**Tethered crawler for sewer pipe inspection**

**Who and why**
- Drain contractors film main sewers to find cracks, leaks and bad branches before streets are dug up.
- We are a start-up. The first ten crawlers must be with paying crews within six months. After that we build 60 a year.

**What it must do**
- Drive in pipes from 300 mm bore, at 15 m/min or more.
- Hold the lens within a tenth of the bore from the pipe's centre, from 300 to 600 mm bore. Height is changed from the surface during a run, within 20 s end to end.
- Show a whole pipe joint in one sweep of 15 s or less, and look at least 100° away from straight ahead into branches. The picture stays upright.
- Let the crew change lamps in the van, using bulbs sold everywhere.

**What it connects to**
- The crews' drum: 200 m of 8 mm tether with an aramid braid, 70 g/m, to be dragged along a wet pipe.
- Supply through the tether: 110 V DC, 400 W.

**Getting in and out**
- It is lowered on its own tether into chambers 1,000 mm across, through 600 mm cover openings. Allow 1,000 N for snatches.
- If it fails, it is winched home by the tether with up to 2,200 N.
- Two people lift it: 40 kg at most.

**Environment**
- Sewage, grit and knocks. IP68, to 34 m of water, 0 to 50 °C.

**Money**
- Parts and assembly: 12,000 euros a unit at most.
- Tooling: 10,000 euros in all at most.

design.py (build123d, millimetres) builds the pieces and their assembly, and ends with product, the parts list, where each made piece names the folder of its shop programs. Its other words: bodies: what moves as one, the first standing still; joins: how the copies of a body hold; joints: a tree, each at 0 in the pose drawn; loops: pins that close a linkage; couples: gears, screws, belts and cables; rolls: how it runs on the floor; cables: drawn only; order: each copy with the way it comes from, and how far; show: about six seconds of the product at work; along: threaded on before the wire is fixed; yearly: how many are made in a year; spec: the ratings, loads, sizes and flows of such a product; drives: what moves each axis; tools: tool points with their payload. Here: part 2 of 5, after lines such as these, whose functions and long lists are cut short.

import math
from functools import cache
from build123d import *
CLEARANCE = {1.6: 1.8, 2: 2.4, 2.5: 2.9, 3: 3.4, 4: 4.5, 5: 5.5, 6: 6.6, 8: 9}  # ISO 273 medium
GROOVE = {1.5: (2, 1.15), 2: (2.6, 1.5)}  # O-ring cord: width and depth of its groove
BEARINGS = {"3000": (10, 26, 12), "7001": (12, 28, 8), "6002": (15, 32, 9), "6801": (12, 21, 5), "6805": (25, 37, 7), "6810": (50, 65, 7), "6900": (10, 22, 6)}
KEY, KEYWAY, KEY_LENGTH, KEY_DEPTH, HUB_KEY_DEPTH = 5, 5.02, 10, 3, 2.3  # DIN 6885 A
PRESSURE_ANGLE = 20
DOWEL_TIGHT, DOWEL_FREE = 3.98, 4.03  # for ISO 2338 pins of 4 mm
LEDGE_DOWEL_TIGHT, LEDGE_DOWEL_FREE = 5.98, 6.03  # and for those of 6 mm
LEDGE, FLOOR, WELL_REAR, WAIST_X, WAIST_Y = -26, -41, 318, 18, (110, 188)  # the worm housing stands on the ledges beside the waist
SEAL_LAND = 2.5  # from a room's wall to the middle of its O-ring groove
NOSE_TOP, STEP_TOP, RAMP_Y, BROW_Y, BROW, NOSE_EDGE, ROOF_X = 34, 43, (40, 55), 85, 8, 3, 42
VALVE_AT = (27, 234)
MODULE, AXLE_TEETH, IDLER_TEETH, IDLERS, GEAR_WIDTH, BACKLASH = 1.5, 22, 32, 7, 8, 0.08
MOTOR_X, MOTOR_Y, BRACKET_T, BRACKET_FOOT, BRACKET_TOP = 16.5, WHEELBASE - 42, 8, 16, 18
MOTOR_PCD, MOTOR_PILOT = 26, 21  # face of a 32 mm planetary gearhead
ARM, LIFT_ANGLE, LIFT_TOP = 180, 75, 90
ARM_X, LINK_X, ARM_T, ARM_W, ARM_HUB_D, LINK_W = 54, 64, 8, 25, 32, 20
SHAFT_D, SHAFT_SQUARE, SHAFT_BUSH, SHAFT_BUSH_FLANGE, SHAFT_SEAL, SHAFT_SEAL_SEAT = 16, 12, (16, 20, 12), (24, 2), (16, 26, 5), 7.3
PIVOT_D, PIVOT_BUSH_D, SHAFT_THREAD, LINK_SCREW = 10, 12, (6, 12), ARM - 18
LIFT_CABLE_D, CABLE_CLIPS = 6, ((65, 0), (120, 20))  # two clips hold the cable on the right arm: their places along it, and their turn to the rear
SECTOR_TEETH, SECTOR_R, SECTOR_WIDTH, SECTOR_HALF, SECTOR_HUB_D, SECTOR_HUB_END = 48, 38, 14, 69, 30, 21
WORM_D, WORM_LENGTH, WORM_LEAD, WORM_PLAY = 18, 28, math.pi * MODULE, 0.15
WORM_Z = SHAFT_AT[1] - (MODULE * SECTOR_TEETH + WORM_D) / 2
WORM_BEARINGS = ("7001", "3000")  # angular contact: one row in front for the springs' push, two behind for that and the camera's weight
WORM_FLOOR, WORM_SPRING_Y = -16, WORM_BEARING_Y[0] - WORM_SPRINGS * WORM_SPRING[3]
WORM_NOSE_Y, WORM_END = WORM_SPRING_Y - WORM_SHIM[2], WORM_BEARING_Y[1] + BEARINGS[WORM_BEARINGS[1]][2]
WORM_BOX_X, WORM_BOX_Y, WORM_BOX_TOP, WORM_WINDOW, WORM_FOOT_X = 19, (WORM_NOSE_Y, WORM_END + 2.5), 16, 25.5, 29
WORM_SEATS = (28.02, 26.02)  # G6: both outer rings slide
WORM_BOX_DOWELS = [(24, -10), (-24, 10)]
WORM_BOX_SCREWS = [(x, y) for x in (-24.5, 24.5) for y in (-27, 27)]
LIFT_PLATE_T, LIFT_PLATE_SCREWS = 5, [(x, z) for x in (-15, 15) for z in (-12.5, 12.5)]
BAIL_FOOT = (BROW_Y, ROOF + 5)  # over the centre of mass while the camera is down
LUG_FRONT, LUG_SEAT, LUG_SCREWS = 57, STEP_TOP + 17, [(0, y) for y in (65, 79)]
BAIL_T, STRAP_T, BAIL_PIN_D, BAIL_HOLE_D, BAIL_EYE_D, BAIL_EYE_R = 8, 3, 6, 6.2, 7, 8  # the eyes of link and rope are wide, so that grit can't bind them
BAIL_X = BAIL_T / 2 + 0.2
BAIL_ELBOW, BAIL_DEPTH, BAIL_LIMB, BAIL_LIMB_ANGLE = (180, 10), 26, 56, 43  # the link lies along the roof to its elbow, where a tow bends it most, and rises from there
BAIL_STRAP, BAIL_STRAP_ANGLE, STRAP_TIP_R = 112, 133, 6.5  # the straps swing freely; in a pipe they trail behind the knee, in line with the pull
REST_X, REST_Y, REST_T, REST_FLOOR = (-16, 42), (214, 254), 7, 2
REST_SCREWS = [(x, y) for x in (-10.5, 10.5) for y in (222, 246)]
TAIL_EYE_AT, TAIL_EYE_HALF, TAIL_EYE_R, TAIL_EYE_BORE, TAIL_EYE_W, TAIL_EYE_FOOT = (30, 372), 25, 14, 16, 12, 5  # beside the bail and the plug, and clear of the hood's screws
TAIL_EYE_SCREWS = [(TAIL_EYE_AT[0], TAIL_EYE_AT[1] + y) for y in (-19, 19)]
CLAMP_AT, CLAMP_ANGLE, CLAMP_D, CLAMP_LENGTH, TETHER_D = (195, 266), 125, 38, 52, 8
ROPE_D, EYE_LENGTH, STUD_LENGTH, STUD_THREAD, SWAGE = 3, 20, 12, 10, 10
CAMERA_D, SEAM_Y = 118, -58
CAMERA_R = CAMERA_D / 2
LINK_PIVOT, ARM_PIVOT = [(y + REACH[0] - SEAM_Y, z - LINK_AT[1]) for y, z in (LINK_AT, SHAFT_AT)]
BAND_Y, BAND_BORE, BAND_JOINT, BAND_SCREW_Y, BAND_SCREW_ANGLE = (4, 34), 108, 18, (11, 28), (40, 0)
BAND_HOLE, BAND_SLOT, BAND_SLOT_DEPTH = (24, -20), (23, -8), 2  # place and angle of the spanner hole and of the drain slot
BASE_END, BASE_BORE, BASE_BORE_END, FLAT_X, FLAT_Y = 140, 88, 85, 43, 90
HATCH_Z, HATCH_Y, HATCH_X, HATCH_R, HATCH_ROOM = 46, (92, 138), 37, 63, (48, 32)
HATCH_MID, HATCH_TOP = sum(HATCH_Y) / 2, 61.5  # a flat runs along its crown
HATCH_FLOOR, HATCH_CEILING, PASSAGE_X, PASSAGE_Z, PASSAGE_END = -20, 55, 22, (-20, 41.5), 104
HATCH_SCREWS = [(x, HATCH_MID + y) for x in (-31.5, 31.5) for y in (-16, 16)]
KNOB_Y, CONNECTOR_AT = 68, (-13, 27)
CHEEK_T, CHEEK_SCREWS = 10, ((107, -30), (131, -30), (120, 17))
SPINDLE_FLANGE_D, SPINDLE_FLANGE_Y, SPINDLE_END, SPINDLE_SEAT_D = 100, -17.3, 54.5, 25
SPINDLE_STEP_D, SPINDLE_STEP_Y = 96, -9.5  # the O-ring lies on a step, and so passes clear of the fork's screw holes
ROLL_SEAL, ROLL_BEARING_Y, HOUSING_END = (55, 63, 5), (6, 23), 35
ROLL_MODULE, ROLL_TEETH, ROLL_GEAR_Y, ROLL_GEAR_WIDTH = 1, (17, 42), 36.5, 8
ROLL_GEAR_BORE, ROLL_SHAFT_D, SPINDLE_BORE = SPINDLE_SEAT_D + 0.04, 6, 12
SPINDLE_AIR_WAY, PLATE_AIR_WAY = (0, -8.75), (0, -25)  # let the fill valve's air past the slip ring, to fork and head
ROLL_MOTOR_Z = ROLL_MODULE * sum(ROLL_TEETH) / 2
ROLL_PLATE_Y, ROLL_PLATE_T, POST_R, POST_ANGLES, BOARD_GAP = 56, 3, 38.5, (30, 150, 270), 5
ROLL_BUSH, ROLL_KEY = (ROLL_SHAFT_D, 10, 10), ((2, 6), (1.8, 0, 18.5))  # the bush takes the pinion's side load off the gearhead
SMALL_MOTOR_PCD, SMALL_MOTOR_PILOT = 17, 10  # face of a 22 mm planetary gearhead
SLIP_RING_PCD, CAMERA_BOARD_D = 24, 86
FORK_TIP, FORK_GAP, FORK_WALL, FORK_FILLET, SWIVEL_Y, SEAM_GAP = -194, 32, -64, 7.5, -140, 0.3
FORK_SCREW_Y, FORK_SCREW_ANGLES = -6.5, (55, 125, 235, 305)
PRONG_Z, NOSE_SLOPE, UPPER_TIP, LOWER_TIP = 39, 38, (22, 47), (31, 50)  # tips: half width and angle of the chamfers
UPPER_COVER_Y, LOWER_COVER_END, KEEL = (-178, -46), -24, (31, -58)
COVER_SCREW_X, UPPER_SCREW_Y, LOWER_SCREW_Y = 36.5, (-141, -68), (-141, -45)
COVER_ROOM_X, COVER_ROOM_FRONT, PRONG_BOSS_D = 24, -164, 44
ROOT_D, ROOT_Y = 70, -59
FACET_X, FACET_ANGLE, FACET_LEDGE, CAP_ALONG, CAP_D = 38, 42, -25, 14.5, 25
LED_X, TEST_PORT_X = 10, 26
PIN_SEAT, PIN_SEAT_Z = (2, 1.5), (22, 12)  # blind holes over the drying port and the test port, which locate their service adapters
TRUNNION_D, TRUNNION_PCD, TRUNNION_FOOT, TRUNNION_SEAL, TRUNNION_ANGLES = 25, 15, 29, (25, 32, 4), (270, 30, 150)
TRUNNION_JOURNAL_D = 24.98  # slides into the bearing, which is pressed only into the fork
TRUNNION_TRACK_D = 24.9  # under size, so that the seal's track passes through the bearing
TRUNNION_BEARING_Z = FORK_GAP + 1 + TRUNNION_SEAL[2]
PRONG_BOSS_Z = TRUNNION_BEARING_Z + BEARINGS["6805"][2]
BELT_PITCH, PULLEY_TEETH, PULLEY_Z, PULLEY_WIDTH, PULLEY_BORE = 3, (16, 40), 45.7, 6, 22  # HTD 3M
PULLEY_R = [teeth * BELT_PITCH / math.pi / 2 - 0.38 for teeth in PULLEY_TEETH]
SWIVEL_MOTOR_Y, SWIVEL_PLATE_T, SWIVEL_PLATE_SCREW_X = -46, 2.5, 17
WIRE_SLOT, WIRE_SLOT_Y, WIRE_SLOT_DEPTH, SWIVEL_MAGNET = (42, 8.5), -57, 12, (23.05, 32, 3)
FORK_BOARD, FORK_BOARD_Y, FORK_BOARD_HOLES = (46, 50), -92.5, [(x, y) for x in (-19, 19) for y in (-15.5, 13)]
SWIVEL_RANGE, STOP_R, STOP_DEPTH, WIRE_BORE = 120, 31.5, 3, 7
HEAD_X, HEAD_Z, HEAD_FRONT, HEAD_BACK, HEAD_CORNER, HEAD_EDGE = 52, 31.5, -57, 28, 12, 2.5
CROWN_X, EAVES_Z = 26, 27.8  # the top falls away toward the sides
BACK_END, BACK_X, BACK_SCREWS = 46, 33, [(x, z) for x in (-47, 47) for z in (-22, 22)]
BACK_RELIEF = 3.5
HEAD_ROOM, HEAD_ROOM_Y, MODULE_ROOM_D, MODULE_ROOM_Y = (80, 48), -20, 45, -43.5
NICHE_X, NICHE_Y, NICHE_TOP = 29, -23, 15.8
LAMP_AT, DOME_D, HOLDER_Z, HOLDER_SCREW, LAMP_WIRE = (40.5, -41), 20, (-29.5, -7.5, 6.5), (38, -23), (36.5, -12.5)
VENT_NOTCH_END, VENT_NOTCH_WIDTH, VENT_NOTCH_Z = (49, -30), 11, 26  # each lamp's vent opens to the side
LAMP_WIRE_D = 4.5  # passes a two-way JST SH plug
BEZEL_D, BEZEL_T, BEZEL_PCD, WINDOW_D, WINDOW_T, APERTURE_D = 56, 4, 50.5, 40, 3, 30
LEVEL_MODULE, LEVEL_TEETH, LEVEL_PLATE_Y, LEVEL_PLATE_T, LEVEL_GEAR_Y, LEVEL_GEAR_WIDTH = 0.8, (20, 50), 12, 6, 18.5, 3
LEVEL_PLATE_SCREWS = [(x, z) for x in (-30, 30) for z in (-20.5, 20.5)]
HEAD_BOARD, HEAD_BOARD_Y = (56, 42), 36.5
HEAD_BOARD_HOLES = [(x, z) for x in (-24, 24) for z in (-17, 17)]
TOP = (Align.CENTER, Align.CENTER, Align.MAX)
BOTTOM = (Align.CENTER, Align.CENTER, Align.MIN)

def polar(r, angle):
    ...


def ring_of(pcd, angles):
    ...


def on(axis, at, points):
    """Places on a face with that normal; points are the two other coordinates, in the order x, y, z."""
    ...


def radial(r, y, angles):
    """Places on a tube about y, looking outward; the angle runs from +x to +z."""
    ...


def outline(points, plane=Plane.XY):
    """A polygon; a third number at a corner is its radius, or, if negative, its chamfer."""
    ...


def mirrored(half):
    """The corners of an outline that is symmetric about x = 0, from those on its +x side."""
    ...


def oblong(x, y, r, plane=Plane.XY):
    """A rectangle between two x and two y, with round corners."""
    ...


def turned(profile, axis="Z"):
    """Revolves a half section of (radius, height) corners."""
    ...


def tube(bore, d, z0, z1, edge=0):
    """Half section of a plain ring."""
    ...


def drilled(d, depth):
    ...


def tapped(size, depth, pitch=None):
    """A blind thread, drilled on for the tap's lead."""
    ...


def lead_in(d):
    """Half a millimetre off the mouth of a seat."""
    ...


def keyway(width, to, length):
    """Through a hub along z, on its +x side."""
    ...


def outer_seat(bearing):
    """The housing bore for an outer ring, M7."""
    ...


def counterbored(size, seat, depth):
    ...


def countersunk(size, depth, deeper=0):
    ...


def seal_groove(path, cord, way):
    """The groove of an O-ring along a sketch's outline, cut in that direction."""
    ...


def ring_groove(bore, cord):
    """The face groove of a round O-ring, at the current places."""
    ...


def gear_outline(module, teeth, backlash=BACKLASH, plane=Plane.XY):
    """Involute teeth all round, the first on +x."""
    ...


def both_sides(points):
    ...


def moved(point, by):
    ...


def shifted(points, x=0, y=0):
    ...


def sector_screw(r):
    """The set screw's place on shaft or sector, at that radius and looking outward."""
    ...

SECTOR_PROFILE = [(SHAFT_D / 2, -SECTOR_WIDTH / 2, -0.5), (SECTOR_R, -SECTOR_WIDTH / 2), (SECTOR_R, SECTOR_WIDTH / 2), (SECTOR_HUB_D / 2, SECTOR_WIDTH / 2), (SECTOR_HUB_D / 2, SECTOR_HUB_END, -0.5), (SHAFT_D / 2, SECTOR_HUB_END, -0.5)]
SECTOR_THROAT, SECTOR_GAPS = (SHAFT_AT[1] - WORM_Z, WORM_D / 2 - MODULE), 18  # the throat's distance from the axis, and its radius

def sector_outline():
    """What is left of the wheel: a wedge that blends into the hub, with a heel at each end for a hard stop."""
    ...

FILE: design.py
def hobbed_gap(z):
    """A worm wheel's tooth gap, that far from its middle plane: what the worm's thread sweeps as the wheel rolls along it."""
    r, pitch, flare = MODULE * SECTOR_TEETH / 2, WORM_D / 2, math.tan(math.radians(PRESSURE_ANGLE))
    tip = math.sqrt((pitch + 1.25 * MODULE) ** 2 - z**2)

    def touch(side, y):
        at = math.hypot(y, z)
        along = side * (WORM_LEAD / 4 - (at - pitch) * flare) + MODULE / 2 * math.atan2(z, y)
        slope = -side * flare * y / at - MODULE / 2 * z / at**2
        rolled = (pitch - y) / slope if y < tip else 0
        return Vector(r + pitch - y, rolled, z).rotate(Axis.Z, math.degrees((along - rolled) / r))

    flanks = [Spline(*[touch(side, tip - (tip - pitch + 1.5 * MODULE) * k / 4) for k in range(5)]) for side in (1, -1)]
    return Face(Wire([*flanks, *[Line(flanks[0] @ end, flanks[1] @ end) for end in (0, 1)]]))


@cache
def make_worm_sector():
    """Two fifths of a bronze wheel, throated so that it bears on the worm along a line."""
    half, step = SECTOR_WIDTH / 2, 360 / SECTOR_TEETH
    gap = Solid.make_loft([hobbed_gap((half + 0.1) * k / 2).outer_wire() for k in range(-2, 3)])
    with BuildPart() as sector:
        turned(SECTOR_PROFILE)
        Torus(*SECTOR_THROAT, rotation=(0, 0, 180), mode=Mode.SUBTRACT)
        extrude(sector_outline(), SECTOR_HUB_END, both=True, mode=Mode.INTERSECT)
        add([gap.rotate(Axis.Z, (k + 0.5) * step) for k in range(-SECTOR_GAPS // 2, SECTOR_GAPS // 2)], mode=Mode.SUBTRACT)
        keyway(KEYWAY, SHAFT_D / 2 + HUB_KEY_DEPTH, SECTOR_HUB_END)
        with Locations(sector_screw(SECTOR_HUB_D / 2)):
            drilled(5, SECTOR_HUB_D / 2)  # M5
    return sector.part


@cache
def make_worm_housing():
    """Its origin is the worm's middle."""
    seat = LEDGE - WORM_Z
    with BuildPart() as housing:
        section = [(WORM_FOOT_X, seat), (WORM_FOOT_X, seat + BRACKET_T), (WORM_BOX_X, seat + BRACKET_T), (WORM_BOX_X, WORM_BOX_TOP)]
        extrude(outline(mirrored(section), Plane.XZ.offset(-WORM_BOX_Y[1])), WORM_BOX_Y[1] - WORM_BOX_Y[0])
        extrude(oblong((-15, 15), (-WORM_WINDOW, WORM_WINDOW), 4.5, Plane.XY.offset(WORM_FLOOR)), WORM_BOX_TOP - WORM_FLOOR, mode=Mode.SUBTRACT)
        with Locations(on("-y", WORM_BOX_Y[0], [(0, 0)])):
            drilled(WORM_SEATS[0], 20)
            drilled(WORM_SEATS[1], WORM_END - WORM_BOX_Y[0])
            drilled(21, WORM_BOX_Y[1] - WORM_BOX_Y[0])
            lead_in(BEARINGS[WORM_BEARINGS[0]][1])
        with Locations(on("-y", WORM_BOX_Y[0], LIFT_PLATE_SCREWS)):
            tapped(3, 7.8)
        with Locations(on("+z", seat + BRACKET_T, WORM_BOX_SCREWS)):
            drilled(CLEARANCE[4], BRACKET_T)
        with Locations(on("+z", seat + BRACKET_T, WORM_BOX_DOWELS)):
            drilled(LEDGE_DOWEL_FREE, BRACKET_T)
    return housing.part


LIFT_MOTOR_HOLES = ring_of(MOTOR_PCD, (0, 90, 180, 270))


@cache
def make_lift_motor_plate():
    with BuildPart() as plate:
        extrude(oblong((-21, 21), (-21, 21), 4), LIFT_PLATE_T)
        with Locations((0, 0, LIFT_PLATE_T)):
            drilled(MOTOR_PILOT, LIFT_PLATE_T)
            with Locations(LIFT_MOTOR_HOLES):
                countersunk(3, LIFT_PLATE_T)
            with Locations(LIFT_PLATE_SCREWS):
                drilled(CLEARANCE[3], LIFT_PLATE_T)
    return plate.part


def bar(length, width):
    """A flat link along x between two round ends."""
    with BuildSketch() as sketch:
        SlotCenterPoint((length / 2, 0), (length, 0), width)
    return sketch.sketch


CABLE_CLIP_HOLES = [(along, 0) for along, turn in CABLE_CLIPS]


@cache
def make_lift_arm():
    with BuildPart() as arm:
        with BuildSketch() as sketch:
            add(bar(ARM, ARM_W))
            Circle(ARM_HUB_D / 2)
            fillet([v for v in sketch.vertices() if 5 < v.X < 15 and abs(v.Y) > 5], 20)
            Rectangle(SHAFT_SQUARE, SHAFT_SQUARE, mode=Mode.SUBTRACT)
        extrude(amount=ARM_T)
        with Locations((ARM, 0, ARM_T)):
            drilled(PIVOT_BUSH_D, ARM_T)
        with Locations(on("+z", ARM_T, CABLE_CLIP_HOLES)):
            drilled(4, ARM_T)  # M4, on the neutral line; the arm serves left and right
    return arm.part


@cache
def make_levelling_link():
    with BuildPart() as link:
        extrude(bar(ARM, LINK_W), ARM_T)
        with Locations((0, 0, ARM_T), (ARM, 0, ARM_T)):
            drilled(PIVOT_BUSH_D, ARM_T)
        with Locations((LINK_SCREW, 0, ARM_T)):
            drilled(5, ARM_T)  # M5, for an auxiliary lamp; a screw keeps it clean
    return link.part


SPACER_PROFILE = [(PIVOT_D / 2, 0, -0.3), (11, 0, -0.5), (11, 5, -0.5), (9, 5), (9, LINK_X - 1 - FLAT_X - CHEEK_T, -0.5), (PIVOT_D / 2, LINK_X - 1 - FLAT_X - CHEEK_T, -0.3)]


@cache
def make_link_spacer():
    with BuildPart() as spacer:
        turned(SPACER_PROFILE)
    return spacer.part


# ================================================================ tether
def lug_slot():
    return oblong((-BAIL_X, BAIL_X), (LUG_FRONT - 4, BAIL_FOOT[0] + BAIL_EYE_R + 4), 0, Plane.XY.offset(LUG_SEAT))


@cache
def make_bail_lug():
    """Stands on the hood's step and leans on its brow; the origin is the tractor's."""
    (y, z), r = BAIL_FOOT, BAIL_EYE_R
    side = [(LUG_FRONT, STEP_TOP), (y, STEP_TOP), (y, z - r - 2, 6.5), (y + r, z - 2, 4), (y + r, z + r, r - 0.1), (y - 9, z + r, r), (LUG_FRONT, LUG_SEAT)]
    with BuildPart() as lug:
        extrude(outline(side, Plane.YZ), BAIL_X + STRAP_T, both=True)
        extrude(lug_slot(), z + r - LUG_SEAT, mode=Mode.SUBTRACT)
        with Locations(on("+x", BAIL_X + STRAP_T, [BAIL_FOOT])):
            drilled(BAIL_HOLE_D, 2 * (BAIL_X + STRAP_T))
        with Locations(on("+z", LUG_SEAT, LUG_SCREWS)):
            drilled(CLEARANCE[4], LUG_SEAT - STEP_TOP)
    return lug.part


REST_GROOVE, REST_WELL_D = BAIL_T + 1, 23


@cache
def make_bail_rest():
    """The folded link lies in its groove, and the fill valve in its well."""
    with BuildPart() as rest:
        extrude(oblong(REST_X, REST_Y, 4), REST_T)
        extrude(oblong((-REST_GROOVE / 2, REST_GROOVE / 2), REST_Y, 0, Plane.XY.offset(REST_FLOOR)), REST_T, mode=Mode.SUBTRACT)
        with Locations(on("+z", REST_T, [VALVE_AT])):
            drilled(REST_WELL_D, REST_T)
        with Locations(on("+z", REST_T, REST_SCREWS)):
            countersunk(4, REST_T)
    return rest.part


@cache
def make_tail_eye():
    """Takes the second line that tips the crawler through a cover opening; the origin is on the roof, under the hole."""
    middle = TAIL_EYE_FOOT + TAIL_EYE_BORE / 2
    side = [(TAIL_EYE_HALF, 0), (TAIL_EYE_HALF, TAIL_EYE_FOOT, 2), (TAIL_EYE_R, TAIL_EYE_FOOT, 1), (TAIL_EYE_R, middle + TAIL_EYE_R, TAIL_EYE_R - 0.1)]
    with BuildPart() as eye:
        extrude(outline(mirrored(side), Plane.YZ), TAIL_EYE_W / 2, both=True)
        with Locations(on("+x", TAIL_EYE_W / 2, [(0, middle)])):
            drilled(TAIL_EYE_BORE, TAIL_EYE_W)
        with Locations(on("+z", TAIL_EYE_FOOT, shifted(TAIL_EYE_SCREWS, -TAIL_EYE_AT[0], -TAIL_EYE_AT[1]))):
            drilled(CLEARANCE[4], TAIL_EYE_FOOT)
    return eye.part


BAIL_HOLES = [(0, 0), moved(BAIL_ELBOW, polar(BAIL_LIMB, BAIL_LIMB_ANGLE))]


@cache
def make_bail_link():
    """Cranked, so that it folds flat on the roof; the origin is its foot."""
    (x, y), knee, r = BAIL_ELBOW, BAIL_HOLES[1], BAIL_EYE_R
    half = BAIL_DEPTH / 2
    mitre = half * math.tan(math.radians(BAIL_LIMB_ANGLE / 2))
    with BuildPart() as link:
        with BuildSketch():
            add(outline([(0, y - half), (x + mitre, y - half, 20), moved(knee, polar(r, BAIL_LIMB_ANGLE - 90)), moved(knee, polar(r, BAIL_LIMB_ANGLE + 90)), (x - mitre, y + half, 40), (0, r)]))
            with Locations(BAIL_HOLES):
                Circle(r)
        extrude(amount=BAIL_T)
        with Locations(on("+z", BAIL_T, BAIL_HOLES)):
            drilled(BAIL_EYE_D, BAIL_T)
    return link.part


@cache
def make_bail_strap():
    lean = math.degrees(math.acos((BAIL_EYE_R - STRAP_TIP_R) / BAIL_STRAP))
    knee, tip = ([moved((x, 0), polar(r, way * lean)) for way in (1, -1)] for x, r in ((0, BAIL_EYE_R), (BAIL_STRAP, STRAP_TIP_R)))
    with BuildPart() as strap:
        with BuildSketch():
            with BuildLine():
                ThreePointArc(knee[0], (-BAIL_EYE_R, 0), knee[1])
                Line(knee[1], tip[1])
                ThreePointArc(tip[1], (BAIL_STRAP + STRAP_TIP_R, 0), tip[0])
                Line(tip[0], knee[0])
            make_face()
        extrude(amount=STRAP_T)
        with Locations([(x, 0, STRAP_T) for x in (0, BAIL_STRAP)]):
            drilled(BAIL_HOLE_D, STRAP_T)
    return strap.part


CLAMP_BORE, CLAMP_SCREW_Z, POUR_Z, POUR_ANGLES = TETHER_D + 0.5, 35, 20, (0, 70)
ROPE_X, ROPE_LEAN, ROPE_SEAT = 11, 11, (7, 0.9)  # the stud points at the nut's mouth, so that the pull doesn't bend it
ROPE_FACE = Plane(origin=(ROPE_X, 0, ROPE_SEAT[1]), x_dir=(0, 1, 0), z_dir=(polar(1, ROPE_LEAN - 90)[0], 0, polar(1, ROPE_LEAN - 90)[1]))
CLAMP_FLOOR, CLAMP_ROOM_D, CLAMP_THREAD = 18, 16.5, (18, 15, 1.5)  # M18 x 1.5
POTTING_D, POTTING_Z = 10, 4  # the resin seals the jacket of the tether's tail in this bore
CONE_D, CONE_FOOT, CONE_TAPER, WEDGE_Z, BRAID_T = 14, 22, 8, (21, 45), 0.3  # the cone narrows upward by 1 in 8, so the hanging load draws the wedge tight
CLAMP_PROFILE = [(CLAMP_BORE / 2, 0, -1), (CLAMP_D / 2, 0, 6.5), (CLAMP_D / 2, CLAMP_LENGTH - 17, 40), (12, CLAMP_LENGTH, 2), (CLAMP_THREAD[0] / 2, CLAMP_LENGTH), (CLAMP_THREAD[0] / 2, CLAMP_LENGTH - CLAMP_THREAD[1]),
                 (CLAMP_ROOM_D / 2, CLAMP_LENGTH - CLAMP_THREAD[1]), (CLAMP_ROOM_D / 2, CLAMP_FLOOR), (POTTING_D / 2, CLAMP_FLOOR), (POTTING_D / 2, POTTING_Z), (CLAMP_BORE / 2, POTTING_Z)]
POUR_HOLES = [Rot(0, 0, angle) * on("+x", CLAMP_D / 2, [(0, POUR_Z)])[0] for angle in POUR_ANGLES]


def cone_r(z):
    return (CONE_D - (z - CONE_FOOT) / CONE_TAPER) / 2


@cache
def make_tether_clamp():
    """The egg that hands the pull from the tether's aramid braid to the lowering rope; a set screw locks its nut, and resin is poured in at one hole until it rises in the other."""
    with BuildPart() as clamp:
        turned(CLAMP_PROFILE)
        with Locations(ROPE_FACE):
            Cylinder(ROPE_SEAT[0] / 2, 2 * ROPE_SEAT[1], align=BOTTOM, mode=Mode.SUBTRACT)
            tapped(5, STUD_THREAD + 1.5)
        with Locations(on("+x", CLAMP_D / 2, [(0, CLAMP_SCREW_Z)])):
            drilled(3, (CLAMP_D - TETHER_D) / 2)  # M3
        with Locations(POUR_HOLES):
            drilled(2.5, (CLAMP_D - TETHER_D) / 2)
    return clamp.part


WEDGE_BORE = TETHER_D + 0.4
WEDGE_PROFILE = [(WEDGE_BORE / 2, WEDGE_Z[0], -0.5), (cone_r(WEDGE_Z[0]) - BRAID_T, WEDGE_Z[0], 1), (cone_r(WEDGE_Z[1]) - BRAID_T, WEDGE_Z[1]), (WEDGE_BORE / 2, WEDGE_Z[1], -0.3)]


@cache
def make_clamp_wedge():
    """The tether's jacket is cut at its foot, and the braid is folded back over it. It would seat in the bare cone before it met the nut's ledge, so its grip rises with the pull. Its origin is the clamp's."""
    with BuildPart() as wedge:
        turned(WEDGE_PROFILE)
    return wedge.part


NUT_NOSE_D, NUT_THREAD_Z, NUT_COLLAR_D, NUT_END, NUT_FLATS, NUT_BORE = CLAMP_ROOM_D - 0.4, (39, CLAMP_LENGTH - 3), 20, CLAMP_LENGTH + 4, 17, 10
NUT_PROFILE = [(cone_r(CONE_FOOT), CONE_FOOT), (NUT_NOSE_D / 2, CONE_FOOT, -0.3), (NUT_NOSE_D / 2, NUT_THREAD_Z[0] - 1), *[(CLAMP_THREAD[0] / 2, z) for z in NUT_THREAD_Z], (7.9, NUT_THREAD_Z[1]), (7.9, CLAMP_LENGTH),
               (NUT_COLLAR_D / 2, CLAMP_LENGTH), (NUT_COLLAR_D / 2, NUT_END, -1), (NUT_BORE / 2, NUT_END, -0.5), (NUT_BORE / 2, CLAMP_LENGTH - 1), (cone_r(CLAMP_LENGTH - 1), CLAMP_LENGTH - 1)]


@cache
def make_clamp_nut():
    """Holds the wedge's cone; its origin is the clamp's."""
    with BuildPart() as nut:
        turned(NUT_PROFILE)
        with Locations([(s * (NUT_FLATS + 4) / 2, 0, CLAMP_LENGTH) for s in (1, -1)]):
            Box(4, NUT_COLLAR_D, NUT_END - CLAMP_LENGTH, align=BOTTOM, mode=Mode.SUBTRACT)
    return nut.part


# ================================================================ camera base and roll joint
BAND_SCREWS = [(y, angle + 90 * k) for y, angle in zip(BAND_SCREW_Y, BAND_SCREW_ANGLE) for k in range(4)]
SCREW_RECESS = 0.8  # radial screws sit this far under the tube's skin
BASE_PROFILE = [(BASE_BORE / 2, BAND_JOINT, -1), ((BAND_BORE - 0.06) / 2, BAND_JOINT, -0.5), ((BAND_BORE - 0.06) / 2, BAND_Y[1]), (CAMERA_R, BAND_Y[1], -0.3), (CAMERA_R, BASE_END, -2), (0, BASE_END), (0, BASE_BORE_END), (BASE_BORE / 2, BASE_BORE_END)]


def hatch_room(plane, more=0):
    x, y = HATCH_ROOM[0] / 2 + more, HATCH_ROOM[1] / 2 + more
    return oblong((-x, x), (HATCH_MID - y, HATCH_MID + y), 9.5 + more, plane)


def passage():
    """From the base's bore to the room under the hatch, for the roll motor and the leads."""
    return outline(mirrored([(PASSAGE_X, PASSAGE_Z[0], 9.5), (PASSAGE_X, PASSAGE_Z[1], 16)]), Plane.XZ.offset(-BASE_BORE_END))


@cache
def make_camera_base():
    with BuildPart() as base:
        turned(BASE_PROFILE, "Y")
        for s in (1, -1):
            extrude(oblong((s * FLAT_X, s * CAMERA_D), (FLAT_Y, BASE_END + 1), 0), CAMERA_D, both=True, mode=Mode.SUBTRACT)
            with Locations(on("+x" if s > 0 else "-x", s * FLAT_X, CHEEK_SCREWS)):
                tapped(5, 11.3)
            with Locations(on("+x" if s > 0 else "-x", s * FLAT_X, [LINK_PIVOT])):
                tapped(8, 15)
        extrude(oblong((-CAMERA_R, CAMERA_R), (HATCH_Y[0] - SEAM_GAP, BASE_END + 1), 0, Plane.XY.offset(HATCH_Z)), CAMERA_R, mode=Mode.SUBTRACT)
        extrude(hatch_room(Plane.XY.offset(HATCH_Z)), HATCH_FLOOR - HATCH_Z, mode=Mode.SUBTRACT)
        seal_groove(hatch_room(Plane.XY.offset(HATCH_Z), SEAL_LAND), 1.5, (0, 0, -1))
        extrude(passage(), BASE_BORE_END - PASSAGE_END, mode=Mode.SUBTRACT)
        with Locations(on("+z", HATCH_Z, HATCH_SCREWS)):
            tapped(3, 6.8)
        with Locations(on("+z", CAMERA_R, [(0, KNOB_Y)])):
            drilled(23, 1.5)
            drilled(10, CAMERA_R - BASE_BORE / 2 + 1)  # M10 x 1
        with Locations(on("+y", BASE_END, [CONNECTOR_AT])):
            drilled(12, 12)  # M12 x 1.5
        with Locations(radial(BAND_BORE / 2, BAND_SCREW_Y[1], [a for y, a in BAND_SCREWS[4:]])):
            tapped(3, 6.6)
    return base.part


HATCH_SEAT = HATCH_Z + 4


@cache
def make_hatch():
    with BuildPart() as hatch:
        extrude(oblong((-HATCH_X, HATCH_X), HATCH_Y, 4, Plane.XY.offset(HATCH_Z)), HATCH_TOP - HATCH_Z)
        Cylinder(HATCH_R, 2 * BASE_END, rotation=(90, 0, 0), mode=Mode.INTERSECT)
        extrude(hatch_room(Plane.XY.offset(HATCH_Z)), HATCH_CEILING - HATCH_Z, mode=Mode.SUBTRACT)
        with Locations(on("+z", HATCH_R, HATCH_SCREWS)):
            counterbored(3, HATCH_R - HATCH_SEAT, HATCH_R - HATCH_Z)
    return hatch.part


@cache
def make_cheek():
    """Joins the camera to arm and link; sunk on both faces, so that it serves left and right."""
    y, z = ARM_PIVOT
    with BuildPart() as cheek:
        extrude(outline([(93, -48, 4), (BASE_END, -48, 4), (BASE_END, z - 9.5, 6), (y + 12, z - 9.5, 9.4), (y + 12, z + 12, 11.9), (116, z + 12, 32)]), CHEEK_T)
        with Locations(on("+z", CHEEK_T, CHEEK_SCREWS) + on("-z", 0, CHEEK_SCREWS)):
            countersunk(5, CHEEK_T)
        with Locations(on("+z", CHEEK_T, [ARM_PIVOT])):
            drilled(8, CHEEK_T)  # M8
        with Locations(on("+z", CHEEK_T, [LINK_PIVOT])):
            drilled(PIVOT_D, CHEEK_T)  # bears the long pivot screw's shoulder, and so spares its thread the bending
    return cheek.part


BAND_PROFILE = tube(BAND_BORE, CAMERA_D, BAND_Y[0] + 0.1, BAND_Y[1] - 0.1, 0.4)


@cache
def make_neck_band():
    with BuildPart() as band:
        turned(BAND_PROFILE, "Y")
        for y, angle in BAND_SCREWS:
            with Locations(radial(CAMERA_R, y, [angle])):
                countersunk(3, 6, SCREW_RECESS)
        with Locations(radial(CAMERA_R, BAND_HOLE[0], [BAND_HOLE[1]])):
            drilled(5, 6)
        with BuildSketch(Plane(radial(CAMERA_R, BAND_SLOT[0], [BAND_SLOT[1]])[0])):
            SlotOverall(15, 2.6)
        extrude(amount=-BAND_SLOT_DEPTH, mode=Mode.SUBTRACT)
    return band.part


HOUSING_RING_Y, ROLL_CLIP_GROOVE, SPINDLE_CLIP_GROOVE = 22, 2.65, 2.15
ROLL_CLIP_LEAD, ROLL_CLIP_T = 0.4, 2.2  # the housing's groove starts under the bearing, so that the thickest circlip that enters holds the outer rings, and the fork off its seam
ROLL_CLIP_Y = ROLL_BEARING_Y[1] + BEARINGS["6810"][2]
HOUSING_GROOVE_Y = (ROLL_CLIP_Y - ROLL_CLIP_LEAD, ROLL_CLIP_Y - ROLL_CLIP_LEAD + ROLL_CLIP_GROOVE)
HOUSING_PROFILE = [(28.5, 0), (CAMERA_R, 0, -0.4), (CAMERA_R, BAND_Y[0], -0.3), ((BAND_BORE - 0.06) / 2, BAND_Y[0]), ((BAND_BORE - 0.06) / 2, BAND_JOINT, -0.5), ((BASE_BORE - 0.06) / 2, BAND_JOINT),
                   ((BASE_BORE - 0.06) / 2, HOUSING_RING_Y - 1.3), (BASE_BORE / 2 - 1.55, HOUSING_RING_Y - 1.3), (BASE_BORE / 2 - 1.55, HOUSING_RING_Y + 1.3), ((BASE_BORE - 0.06) / 2, HOUSING_RING_Y + 1.3),
                   ((BASE_BORE - 0.06) / 2, HOUSING_END, -0.8), (32.5, HOUSING_END, -0.5), (32.5, HOUSING_GROOVE_Y[1]), (34, HOUSING_GROOVE_Y[1]), (34, HOUSING_GROOVE_Y[0]), (32.5, HOUSING_GROOVE_Y[0]),
                   (32.5, ROLL_BEARING_Y[0]), (ROLL_SEAL[1] / 2, ROLL_BEARING_Y[0]), (ROLL_SEAL[1] / 2, 1), (28.5, 1)]
POSTS = ring_of(2 * POST_R, POST_ANGLES)


@cache
def make_roll_housing():
    """Seats for the rotary seal, two 6810 bearings and their circlip, all bored from the rear."""
    with BuildPart() as housing:
        turned(HOUSING_PROFILE, "Y")
        with Locations(radial(BAND_BORE / 2, BAND_SCREW_Y[0], [a for y, a in BAND_SCREWS[:4]])):
            tapped(3, 6.6)
        with Locations(on("+y", HOUSING_END, POSTS)):
            tapped(3, 10.2)
    return housing.part


BEARING_SPACER_PROFILE, INNER_SPACER_PROFILE = (tube(bore, d, ROLL_BEARING_Y[0] + BEARINGS["6810"][2], ROLL_BEARING_Y[1], 0.3) for bore, d in ((60.5, 64.9), (50.1, 54)))


@cache
def make_bearing_spacer():
    with BuildPart() as spacer:
        turned(BEARING_SPACER_PROFILE)
    return spacer.part


@cache
def make_inner_bearing_spacer():
    """Takes the press load from one inner ring to the other, past the balls."""
    with BuildPart() as spacer:
        turned(INNER_SPACER_PROFILE)
    return spacer.part


SPINDLE_FLOOR, SPINDLE_RING_Y, SPINDLE_THREAD_Y, SPINDLE_FACE_Y = 29, -13.8, ROLL_GEAR_Y + ROLL_GEAR_WIDTH + 2.2, -0.6
SPINDLE_PILOT_D, SPINDLE_LAND_R, SPINDLE_GROOVE_R = SPINDLE_FLANGE_D - 0.06, (SPINDLE_STEP_D - 0.3) / 2, SPINDLE_STEP_D / 2 - 1.55  # the ground pilot centres the fork, and the O-ring's lands run clear
SPINDLE_PROFILE = [(41, SPINDLE_FLANGE_Y, -0.5), (SPINDLE_LAND_R, SPINDLE_FLANGE_Y, -0.6), (SPINDLE_LAND_R, SPINDLE_RING_Y - 1.3), (SPINDLE_GROOVE_R, SPINDLE_RING_Y - 1.3), (SPINDLE_GROOVE_R, SPINDLE_RING_Y + 1.3),
                   (SPINDLE_LAND_R, SPINDLE_RING_Y + 1.3), (SPINDLE_LAND_R, SPINDLE_STEP_Y), (SPINDLE_PILOT_D / 2, SPINDLE_STEP_Y, -0.4), (SPINDLE_PILOT_D / 2, SPINDLE_FACE_Y, -0.4), (ROLL_SEAL[0] / 2, SPINDLE_FACE_Y),
                   (ROLL_SEAL[0] / 2, ROLL_BEARING_Y[0], -0.5), (25, ROLL_BEARING_Y[0]), (25, ROLL_CLIP_Y), (23.5, ROLL_CLIP_Y), (23.5, ROLL_CLIP_Y + SPINDLE_CLIP_GROOVE), (25, ROLL_CLIP_Y + SPINDLE_CLIP_GROOVE), (25, ROLL_GEAR_Y - 1, -0.6),
                   (SPINDLE_SEAT_D / 2, ROLL_GEAR_Y - 1), (SPINDLE_SEAT_D / 2, SPINDLE_END, -1), (SPINDLE_BORE / 2, SPINDLE_END, -0.5), (SPINDLE_BORE / 2, SPINDLE_FLOOR), (20, SPINDLE_FLOOR), (20, -5), (41, -5)]


@cache
def make_roll_spindle():
    """A plug for the fork, the seal's track, the bearing seat, and an M25 x 1.5 end for the slip clutch."""
    with BuildPart() as spindle:
        turned(SPINDLE_PROFILE, "Y")
        with Locations(radial(SPINDLE_FLANGE_D / 2, FORK_SCREW_Y, FORK_SCREW_ANGLES)):
            tapped(3, 4.8)
        with Locations(on("+y", SPINDLE_END, [SPINDLE_AIR_WAY])):
            drilled(2.5, SPINDLE_END - SPINDLE_FLOOR)
    return spindle.part


@cache
def make_roll_gear():
    """Drives the spindle only by the friction of the clutch that squeezes it."""
    with BuildPart() as gear:
        extrude(gear_outline(ROLL_MODULE, ROLL_TEETH[1]), ROLL_GEAR_WIDTH)
        Cylinder(ROLL_GEAR_BORE / 2, ROLL_GEAR_WIDTH, align=BOTTOM, mode=Mode.SUBTRACT)
    return gear.part


ROLL_PINION_BORE, ROLL_KEYWAY = ROLL_SHAFT_D + 0.03, (ROLL_KEY[0][0] + 0.02, ROLL_SHAFT_D / 2 + 1)


@cache
def make_roll_pinion():
    with BuildPart() as pinion:
        extrude(gear_outline(ROLL_MODULE, ROLL_TEETH[0]), ROLL_GEAR_WIDTH)
        Cylinder(ROLL_PINION_BORE / 2, ROLL_GEAR_WIDTH, align=BOTTOM, mode=Mode.SUBTRACT)
        keyway(*ROLL_KEYWAY, ROLL_GEAR_WIDTH)
    return pinion.part


ROLL_MOTOR_HOLES = shifted(ring_of(SMALL_MOTOR_PCD, (90, 210, 330)), y=ROLL_MOTOR_Z)
SLIP_RING_HOLES = ring_of(SLIP_RING_PCD, (30, 150, 270))
LEG, LEG_R, TOE = ROLL_PLATE_Y - HOUSING_END, (29.25, 42.75), 2
ROLL_BOSS, ROLL_SCREW_SEAT = ROLL_PLATE_Y - ROLL_GEAR_Y - ROLL_GEAR_WIDTH - 0.5, 2.2


@cache
def make_roll_motor_plate():
    """Seen from the front. Its legs stand on the roll housing, whose bore centres their toes; behind, three posts carry the board."""
    with BuildPart() as plate:
        Cylinder((BASE_BORE - 1) / 2, ROLL_PLATE_T, align=TOP)
        with BuildSketch() as legs:
            with PolarLocations(sum(LEG_R) / 2, len(POSTS), POST_ANGLES[0]):
                RectangleRounded(LEG_R[1] - LEG_R[0], 12, 1)
        extrude(amount=LEG)
        with BuildSketch(Plane.XY.offset(LEG)):
            add(legs.sketch)
            Circle((BEARINGS["6810"][1] - 0.06) / 2, mode=Mode.INTERSECT)
        extrude(amount=TOE)
        with BuildSketch():
            with Locations((0, ROLL_MOTOR_Z)):
                Circle(12.5)
            Circle(20.5, mode=Mode.SUBTRACT)  # clears the clutch
        extrude(amount=ROLL_BOSS)
        with Locations(on("-z", -ROLL_PLATE_T, POSTS)):
            Cylinder(3.5, BOARD_GAP, align=BOTTOM)
        drilled(13, ROLL_PLATE_T)
        with Locations((0, ROLL_MOTOR_Z, ROLL_BOSS)):
            drilled(ROLL_BUSH[1], ROLL_BOSS + ROLL_PLATE_T)  # for the bush and the gearhead's pilot, in line
        with Locations(on("+z", ROLL_BOSS, ROLL_MOTOR_HOLES)):
            counterbored(2, ROLL_SCREW_SEAT, ROLL_BOSS + ROLL_PLATE_T)
        with Locations(SLIP_RING_HOLES):
            drilled(2.5, ROLL_PLATE_T)  # M2.5
        with Locations(PLATE_AIR_WAY):
            drilled(5, ROLL_PLATE_T)
        with Locations(on("+z", LEG, POSTS)):
            drilled(CLEARANCE[3], LEG + ROLL_PLATE_T + BOARD_GAP)
    return plate.part


# ================================================================ fork
def tip_corners(tip, y, half_width):
    """Two corners of a prong's chamfered tip, from its half width and its angle."""
    x, angle = tip
    return [(x, y), (half_width, y + (half_width - x) * math.tan(math.radians(angle)))]

def upper_cover_plan(more=0):
    (x0, y0), (x1, y1) = tip_corners((21 + more / 2, 42), UPPER_COVER_Y[0] - more, CAMERA_R)
    return outline(mirrored([(x0, y0, 4 + more), (x1, y1), (x1, UPPER_COVER_Y[1] + more)]), Plane.XY.offset(PRONG_Z))


def cover_room(upper, z, more=0):
    """The dry room under a prong's cover."""
    rear = (UPPER_COVER_Y[1] if upper else LOWER_COVER_END) - 6
    return oblong((-COVER_ROOM_X - more, COVER_ROOM_X + more), (COVER_ROOM_FRONT - more, rear + more), (4.5 if upper else 6.5) + more, Plane.XY.offset(z))


NOSE_PLANE = Plane(origin=(0, FORK_TIP, FORK_GAP + 1), x_dir=(1, 0, 0), z_dir=(0, *polar(1, 90 + NOSE_SLOPE)))
NOSE_SLOPE_Y = (UPPER_COVER_Y[0], FORK_TIP + (CAMERA_R - FORK_GAP - 1) / math.tan(math.radians(NOSE_SLOPE)))
FACET = Plane(origin=(FACET_X + polar(CAP_ALONG, FACET_ANGLE)[0], FORK_WALL + polar(CAP_ALONG, FACET_ANGLE)[1], 0), x_dir=(*polar(1, FACET_ANGLE), 0), z_dir=(*polar(1, FACET_ANGLE - 90), 0))
FORK_PROFILE = [(0, FORK_TIP), (CAMERA_R, FORK_TIP), (CAMERA_R, -SEAM_GAP, -0.4), (SPINDLE_FLANGE_D / 2, -SEAM_GAP, -0.8), (SPINDLE_FLANGE_D / 2, SPINDLE_STEP_Y - 0.3),
                (SPINDLE_STEP_D / 2 + 0.7, SPINDLE_STEP_Y - 0.3), (SPINDLE_STEP_D / 2, SPINDLE_STEP_Y - 1.8), (SPINDLE_STEP_D / 2, SPINDLE_FLANGE_Y), (ROOT_D / 2, SPINDLE_FLANGE_Y), (ROOT_D / 2, ROOT_Y), (0, ROOT_Y)]
UPPER_SCREWS, LOWER_SCREWS = (both_sides([(COVER_SCREW_X, y) for y in ys]) for ys in (UPPER_SCREW_Y, LOWER_SCREW_Y))
SWIVEL_PLATE_SCREWS, FORK_POSTS = both_sides([(SWIVEL_PLATE_SCREW_X, SWIVEL_MOTOR_Y)]), shifted(FORK_BOARD_HOLES, y=FORK_BOARD_Y)
COVER_LAND, CAP_HEAD_T, CAP_LENGTH, PORT_DEPTH = 2.2, 3, 20, 32
PIN_SEATS = [Pos(0, 0, PIN_SEAT_Z[0]) * FACET.location, *on("-y", FORK_WALL, [(TEST_PORT_X, PIN_SEAT_Z[1])])]


def wire_slot():
    """From the fork's root up to its board; the plugs of slip ring, motor and lamp pass it."""
    with BuildSketch(Plane.XY.offset(PRONG_Z)) as slot:
        with Locations((0, WIRE_SLOT_Y)):
            SlotOverall(*WIRE_SLOT)
    return slot.sketch


@cache
def make_fork():
    with BuildPart() as fork:
        turned(FORK_PROFILE, "Y")
        gap = [(FORK_TIP - 1, -FORK_GAP), (FORK_WALL, -FORK_GAP, FORK_FILLET), (FORK_WALL, FORK_GAP, FORK_FILLET), (FORK_TIP - 1, FORK_GAP)]
        extrude(outline(gap, Plane.YZ), CAMERA_D, both=True, mode=Mode.SUBTRACT)
        split(bisect_by=NOSE_PLANE, keep=Keep.BOTTOM)
        for s in (1, -1):
            for tip, way in ((UPPER_TIP, 1), (LOWER_TIP, -1)):
                corners = [*tip_corners(tip, FORK_TIP, CAMERA_R), (CAMERA_R, FORK_TIP)]
                extrude(outline([(s * x, y) for x, y in corners]), way * CAMERA_D, mode=Mode.SUBTRACT)
            facet = [*tip_corners((FACET_X - 8, FACET_ANGLE), FORK_WALL - 8 * math.tan(math.radians(FACET_ANGLE)), CAMERA_R + 1), (CAMERA_R + 1, FORK_WALL - 10)]
            extrude(outline([(s * x, y) for x, y in facet], Plane.XY.offset(FACET_LEDGE)), FORK_GAP - FACET_LEDGE, mode=Mode.SUBTRACT)
        extrude(upper_cover_plan(SEAM_GAP), CAMERA_R, mode=Mode.SUBTRACT)
        extrude(oblong((-CAMERA_R, CAMERA_R), (FORK_TIP - 1, LOWER_COVER_END + SEAM_GAP), 0, Plane.XY.offset(-PRONG_Z)), -CAMERA_R, mode=Mode.SUBTRACT)
        for s, axis in ((1, "+z"), (-1, "-z")):
            with Locations(on(axis, s * PRONG_BOSS_Z, [(0, SWIVEL_Y)])):
                Cylinder(PRONG_BOSS_D / 2, PRONG_BOSS_Z - PRONG_Z, align=TOP)
                drilled(outer_seat("6805"), BEARINGS["6805"][2])
                drilled(TRUNNION_SEAL[1], PRONG_BOSS_Z - FORK_GAP - 1)
                drilled(TRUNNION_D + 2, PRONG_BOSS_Z - FORK_GAP)
                lead_in(BEARINGS["6805"][1])
        with Locations(on("+z", PRONG_Z, UPPER_SCREWS[:2]) + on("-z", -PRONG_Z, LOWER_SCREWS[:2]) + on("+z", PRONG_Z, UPPER_SCREWS[2:])):
            drilled(3, PRONG_Z - FORK_GAP + 2)  # M3
        with Locations(on("-z", -PRONG_Z, LOWER_SCREWS[2:])):
            tapped(3, 6.8)
        with Locations(on("-z", -PRONG_Z, SWIVEL_PLATE_SCREWS)):
            drilled(3, 12)  # M3
        with Locations(on("-z", -PRONG_Z, [(0, SWIVEL_MOTOR_Y)])):
            drilled(24, 12)
        extrude(wire_slot(), -WIRE_SLOT_DEPTH, mode=Mode.SUBTRACT)
        with Locations(on("+z", PRONG_BOSS_Z, FORK_POSTS)):
            Cylinder(3, PRONG_BOSS_Z - PRONG_Z, align=TOP)
            tapped(2.5, 5.2)
        with Locations(on("-z", -PRONG_Z, [(0, SWIVEL_Y - STOP_R)])):
            drilled(DOWEL_TIGHT, PRONG_Z - FORK_GAP)
        with Locations(on("+y", ROOT_Y, [(LED_X, 0)])):
            drilled(5, ROOT_Y - FORK_WALL)
        with Locations(on("+y", ROOT_Y, [(TEST_PORT_X, 0)])):
            drilled(8, ROOT_Y - FORK_WALL)  # M8 x 1
        with Locations(PIN_SEATS):
            drilled(*PIN_SEAT)
        with Locations(FACET):
            drilled(CAP_D + 0.5, CAP_HEAD_T)
            drilled(20, CAP_HEAD_T + GROOVE[1.5][1])
            drilled(16, PORT_DEPTH)  # M16 x 1.5
        with Locations(radial(CAMERA_R, FORK_SCREW_Y, FORK_SCREW_ANGLES)):
            countersunk(3, 10, SCREW_RECESS)
    return fork.part


COVER_SEAT, UPPER_EDGE, UPPER_ROOM, LOWER_FLOOR = PRONG_Z + 2.2, 43.8, (12, 16), KEEL[1] + 2.7


@cache
def make_upper_prong_cover():
    """Continues the tube over the upper prong, and hides the fork's board and the head's leads."""
    with BuildPart() as cover:
        extrude(upper_cover_plan(), CAMERA_R)
        Cylinder(CAMERA_R, 4 * CAMERA_D, rotation=(90, 0, 0), mode=Mode.INTERSECT)
        split(bisect_by=NOSE_PLANE, keep=Keep.BOTTOM)
        extrude(oblong((-UPPER_EDGE, UPPER_EDGE), (FORK_TIP, 0), 0), CAMERA_R, mode=Mode.INTERSECT)
        extrude(cover_room(True, PRONG_Z), UPPER_ROOM[0], mode=Mode.SUBTRACT)
        seal_groove(cover_room(True, PRONG_Z, COVER_LAND), 1.5, (0, 0, 1))
        extrude(oblong((-12, 12), (SWIVEL_Y - 10, UPPER_COVER_Y[1] - 12), 6.5, Plane.XY.offset(PRONG_Z)), UPPER_ROOM[1], mode=Mode.SUBTRACT)
        with Locations(on("+z", CAMERA_R, UPPER_SCREWS)):
            counterbored(3, CAMERA_R - COVER_SEAT, CAMERA_R - PRONG_Z)
    return cover.part


LOWER_EDGE = math.sqrt(CAMERA_R**2 - PRONG_Z**2)
LOWER_SECTION = [(LOWER_EDGE, -PRONG_Z), (LOWER_EDGE, -PRONG_Z - 0.5), (LOWER_EDGE - 4, -PRONG_Z - 7), KEEL]


@cache
def make_lower_prong_cover():
    """Squarer than the tube: the swivel's belt runs in it, and it is the camera's skid."""
    with BuildPart() as cover:
        extrude(outline(mirrored([*tip_corners(LOWER_TIP, FORK_TIP, CAMERA_R), (CAMERA_R, LOWER_COVER_END)]), Plane.XY.offset(-PRONG_Z)), -CAMERA_R)
        extrude(outline(mirrored(LOWER_SECTION), Plane.XZ), 2 * CAMERA_D, mode=Mode.INTERSECT)
        extrude(cover_room(False, -PRONG_Z), LOWER_FLOOR + PRONG_Z, mode=Mode.SUBTRACT)
        seal_groove(cover_room(False, -PRONG_Z, COVER_LAND), 1.5, (0, 0, -1))
        with Locations(on("-z", KEEL[1], LOWER_SCREWS)):
            counterbored(3, -KEEL[1] - COVER_SEAT - 2, -KEEL[1] - PRONG_Z)
    return cover.part


CAP_RELIEF, CAP_HOLES = 3, both_sides([(5, 0)])
CAP_PROFILE = [(0, 0), (CAP_D / 2, 0, -0.5), (CAP_D / 2, -CAP_HEAD_T), (6.9, -CAP_HEAD_T), (6.9, -CAP_HEAD_T - CAP_RELIEF), (8, -CAP_HEAD_T - CAP_RELIEF), (8, -CAP_LENGTH, -1), (0, -CAP_LENGTH)]


@cache
def make_port_cap():
    """Shuts the port through which the fork is dried; M16 x 1.5, turned by a pin spanner."""
    with BuildPart() as cap:
        turned(CAP_PROFILE)
        with Locations(CAP_HOLES):
            drilled(2, 2)
    return cap.part


TRUNNION_HOLES = ring_of(TRUNNION_PCD, TRUNNION_ANGLES)
TRUNNION_SOCKET_D, TRUNNION_ROUNDS = TRUNNION_TRACK_D + 0.03, [(TRUNNION_TRACK_D, TRUNNION_FOOT, TRUNNION_BEARING_Z), (TRUNNION_JOURNAL_D, TRUNNION_BEARING_Z, PRONG_BOSS_Z)]
TRUNNION_SHANK = [(TRUNNION_TRACK_D / 2, TRUNNION_FOOT, -0.4), (TRUNNION_TRACK_D / 2, TRUNNION_BEARING_Z), (TRUNNION_JOURNAL_D / 2, TRUNNION_BEARING_Z), (TRUNNION_JOURNAL_D / 2, PRONG_BOSS_Z), (14.3, PRONG_BOSS_Z)]
MAGNET_Z, TRUNNION_TOP = PRONG_BOSS_Z + 1.5, PRONG_BOSS_Z + 3
UPPER_TRUNNION_PROFILE = [(WIRE_BORE / 2, TRUNNION_FOOT, -0.4), *TRUNNION_SHANK, (14.3, MAGNET_Z), (11.5, MAGNET_Z), (11.5, TRUNNION_TOP, -0.3), (WIRE_BORE / 2, TRUNNION_TOP, -0.4)]
CLUTCH_SPRING = 1  # fitted height
CLUTCH_END = PULLEY_Z + PULLEY_WIDTH + CLUTCH_SPRING
LOWER_TRUNNION_PROFILE = [(0, TRUNNION_FOOT), *TRUNNION_SHANK, (14.3, PULLEY_Z - 0.5), ((PULLEY_BORE - 0.05) / 2, PULLEY_Z - 0.5), ((PULLEY_BORE - 0.05) / 2, CLUTCH_END, -0.3), (0, CLUTCH_END)]
TRUNNION_SEAT = TRUNNION_FOOT + 11.2


@cache
def make_upper_trunnion():
    """Hollow for the head's leads; its spigot carries the magnet that tells the swivel's angle."""
    with BuildPart() as trunnion:
        turned(UPPER_TRUNNION_PROFILE)
        with Locations(on("+z", TRUNNION_TOP, TRUNNION_HOLES)):
            drilled(5.8, TRUNNION_TOP - TRUNNION_SEAT)
            drilled(3.2, 20)
    return trunnion.part


@cache
def make_lower_trunnion():
    with BuildPart() as trunnion:
        turned(LOWER_TRUNNION_PROFILE)
        with Locations(on("+z", CLUTCH_END, TRUNNION_HOLES)):
            drilled(3.2, 30)
    return trunnion.part


CLUTCH_CAP_T = 2


@cache
def make_clutch_cap():
    with BuildPart() as cap:
        Cylinder(14.5, CLUTCH_CAP_T, align=TOP)
        with Locations(TRUNNION_HOLES):
            countersunk(3, CLUTCH_CAP_T)
    return cap.part


def pulley_outline(k, plane=Plane.XY):
    """HTD 3M grooves"""
    with BuildSketch(plane) as sketch:
        Circle(PULLEY_R[k])
        with PolarLocations(PULLEY_R[k] - 0.25, PULLEY_TEETH[k]):
            Circle(0.95, mode=Mode.SUBTRACT)
    return sketch.sketch


@cache
def make_swivel_pulley():
    """Drives the trunnion only by the friction of the clutch that squeezes it."""
    with BuildPart() as pulley:
        extrude(pulley_outline(1), PULLEY_WIDTH)
        Cylinder(PULLEY_BORE / 2, PULLEY_WIDTH, align=BOTTOM, mode=Mode.SUBTRACT)
    return pulley.part


SWIVEL_MOTOR_HOLES = ring_of(SMALL_MOTOR_PCD, (30, 150, 270))


@cache
def make_swivel_motor_plate():
    """Slides in its slots to tension the belt."""
    with BuildPart() as plate:
        with BuildSketch():
            RectangleRounded(45, 25, 4)
            Circle(SMALL_MOTOR_PILOT / 2, mode=Mode.SUBTRACT)
            with Locations(both_sides([(SWIVEL_PLATE_SCREW_X, 0)])):
                SlotCenterToCenter(2, CLEARANCE[3], rotation=90, mode=Mode.SUBTRACT)
        extrude(amount=SWIVEL_PLATE_T)
        with Locations(on("+z", SWIVEL_PLATE_T, SWIVEL_MOTOR_HOLES)):
            countersunk(2, SWIVEL_PLATE_T)
    return plate.part


# ================================================================ head
def head_room(y, more=0):
    x, z = HEAD_ROOM[0] / 2 + more, HEAD_ROOM[1] / 2 + more
    return oblong((-x, x), (-z, z), 8 + more, Plane.XZ.offset(-y))


HEAD_SECTION = [(HEAD_X, -HEAD_Z, -HEAD_EDGE), (HEAD_X, EAVES_Z, 1.5), (CROWN_X, HEAD_Z)]
BEZEL_HOLES = ring_of(BEZEL_PCD, (20, 110, 200, 290))
WINDOW_SEAT = HEAD_FRONT + BEZEL_T + WINDOW_T + 0.1  # the O-ring holds the window against the bezel, which therefore can't crack it
STOP_SWEEP = SWIVEL_RANGE + 3


def vent_notch(side):
    (x0, y0), (x1, y1) = LAMP_AT, VENT_NOTCH_END
    with BuildSketch(Plane.XY.offset(VENT_NOTCH_Z)) as sketch:
        SlotCenterPoint((side * (x0 + x1) / 2, (y0 + y1) / 2), (side * x1, y1), VENT_NOTCH_WIDTH)
    return sketch.sketch


@cache
def make_head_shell():
    with BuildPart() as head:
        extrude(outline(mirrored([(HEAD_X, HEAD_FRONT, HEAD_CORNER), (HEAD_X, HEAD_BACK)])), HEAD_Z, both=True)
        extrude(outline(mirrored(HEAD_SECTION), Plane.XZ), 2 * HEAD_X, both=True, mode=Mode.INTERSECT)
        for s in (1, -1):
            niche = [(s * NICHE_X, -HEAD_Z - 1), (s * NICHE_X, NICHE_TOP, 4.5), (s * (HEAD_X + 1), NICHE_TOP), (s * (HEAD_X + 1), -HEAD_Z - 1)]
            extrude(outline(niche, Plane.XZ.offset(-NICHE_Y)), NICHE_Y - HEAD_FRONT, mode=Mode.SUBTRACT)
            extrude(vent_notch(s), HEAD_Z - VENT_NOTCH_Z, mode=Mode.SUBTRACT)
        with Locations(on("+z", HEAD_Z, both_sides([LAMP_AT]))):
            drilled(15, 7)
            drilled(10, HEAD_Z - NICHE_TOP)
        extrude(head_room(HEAD_BACK), HEAD_BACK - LEVEL_PLATE_Y, mode=Mode.SUBTRACT)
        cross = [(18, -HEAD_ROOM[1] / 2, 4.5), (24, -17, 2), (HEAD_ROOM[0] / 2, -17, 4.5), (HEAD_ROOM[0] / 2, 17, 4.5), (24, 17, 2), (18, HEAD_ROOM[1] / 2, 4.5)]
        extrude(outline(mirrored([(x, z, 6.5 if r > 2 else r) for x, z, r in cross]), Plane.XZ.offset(-LEVEL_PLATE_Y)), LEVEL_PLATE_Y - HEAD_ROOM_Y, mode=Mode.SUBTRACT)
        seal_groove(head_room(HEAD_BACK, COVER_LAND), 1.5, (0, -1, 0))
        with Locations(on("+y", HEAD_ROOM_Y, [(0, 0)])):
            drilled(MODULE_ROOM_D, HEAD_ROOM_Y - MODULE_ROOM_Y)
        with Locations(on("+y", HEAD_BACK, BACK_SCREWS) + on("+y", LEVEL_PLATE_Y, LEVEL_PLATE_SCREWS) + on("-y", NICHE_Y, both_sides([HOLDER_SCREW]))):
            tapped(3, 6.8)
        with Locations(on("-y", NICHE_Y, both_sides([LAMP_WIRE]))):
            drilled(LAMP_WIRE_D, HEAD_ROOM_Y - NICHE_Y + 1)
        with Locations(on("-y", HEAD_FRONT, [(0, 0)])):
            drilled(BEZEL_D, BEZEL_T)
            drilled(WINDOW_D + 0.2, WINDOW_SEAT - HEAD_FRONT)
            drilled(APERTURE_D, MODULE_ROOM_Y - HEAD_FRONT)
        with Locations(on("-y", WINDOW_SEAT, [(0, 0)])):
            ring_groove(34, 1.5)
        with Locations(on("-y", HEAD_FRONT + BEZEL_T, BEZEL_HOLES)):
            tapped(2, 4.7)
        for s, axis in ((1, "+z"), (-1, "-z")):
            with Locations(on(axis, s * HEAD_Z, [(0, 0)])):
                drilled(TRUNNION_SOCKET_D, HEAD_Z - TRUNNION_FOOT)
            with Locations(on(axis, s * TRUNNION_FOOT, [(0, 0)])):
                ring_groove(20, 1.5)
            with Locations(on(axis, s * TRUNNION_FOOT, TRUNNION_HOLES)):
                drilled(3, 6)  # M3
        with Locations(on("+z", TRUNNION_FOOT, [(0, 0)])):
            drilled(9, 6)
        with BuildSketch(Plane.XY.offset(-HEAD_Z)):  # the stop pin's slot opens downward, and so sheds grit
            SlotArc(Edge.make_circle(STOP_R, start_angle=270 - STOP_SWEEP, end_angle=270 + STOP_SWEEP), 4.6)
        extrude(amount=STOP_DEPTH, mode=Mode.SUBTRACT)
    return head.part


BACK_PLAN = [(HEAD_X - 0.5, HEAD_BACK), (HEAD_X - 0.5, HEAD_BACK + 2, 3), (BACK_X, BACK_END)]


@cache
def make_head_back():
    """Chamfered so that it clears the fork as the head swings."""
    with BuildPart() as back:
        extrude(outline(mirrored(BACK_PLAN)), HEAD_Z, both=True)
        extrude(outline(mirrored(HEAD_SECTION), Plane.XZ), 2 * HEAD_X, both=True, mode=Mode.INTERSECT)
        extrude(oblong((-31, 31), (-23, 23), 4.5, Plane.XZ.offset(-HEAD_BACK)), HEAD_BACK - HEAD_BOARD_Y, mode=Mode.SUBTRACT)
        relief = [(20, -23, 3.5), (20, -13, 2), (31, -13, 3.5), (31, 13, 3.5), (20, 13, 2), (20, 23, 3.5)]
        extrude(outline(mirrored(relief), Plane.XZ.offset(-HEAD_BOARD_Y)), -BACK_RELIEF, mode=Mode.SUBTRACT)
        with Locations(on("-y", HEAD_BOARD_Y, HEAD_BOARD_HOLES)):
            tapped(2.5, 5.2)
        with Locations(on("+y", BACK_END, BACK_SCREWS)):
            counterbored(3, BACK_END - HEAD_BACK - 2, BACK_END - HEAD_BACK)
    return back.part


BEZEL_PROFILE = [(18, 0), ((BEZEL_D - 0.2) / 2, 0, -0.3), ((BEZEL_D - 0.2) / 2, BEZEL_T, -0.3), (22, BEZEL_T), (18, 1)]


@cache
def make_bezel():
    with BuildPart() as bezel:
        turned(BEZEL_PROFILE)
        with Locations(on("+z", BEZEL_T, BEZEL_HOLES)):
            countersunk(2, BEZEL_T)
    return bezel.part


CUP_SEAT, CUP_BORE, CUP_D, CUP_HEIGHT, CUP_GROOVE = (13, 2), 10.5, 15.8, 5.6, (2.4, 4.4)  # heights from the holder's deck
SOCKET_D, SOCKET_Z, HOLDER_SEAT = 9.5, (-11.5, -3.5), 24
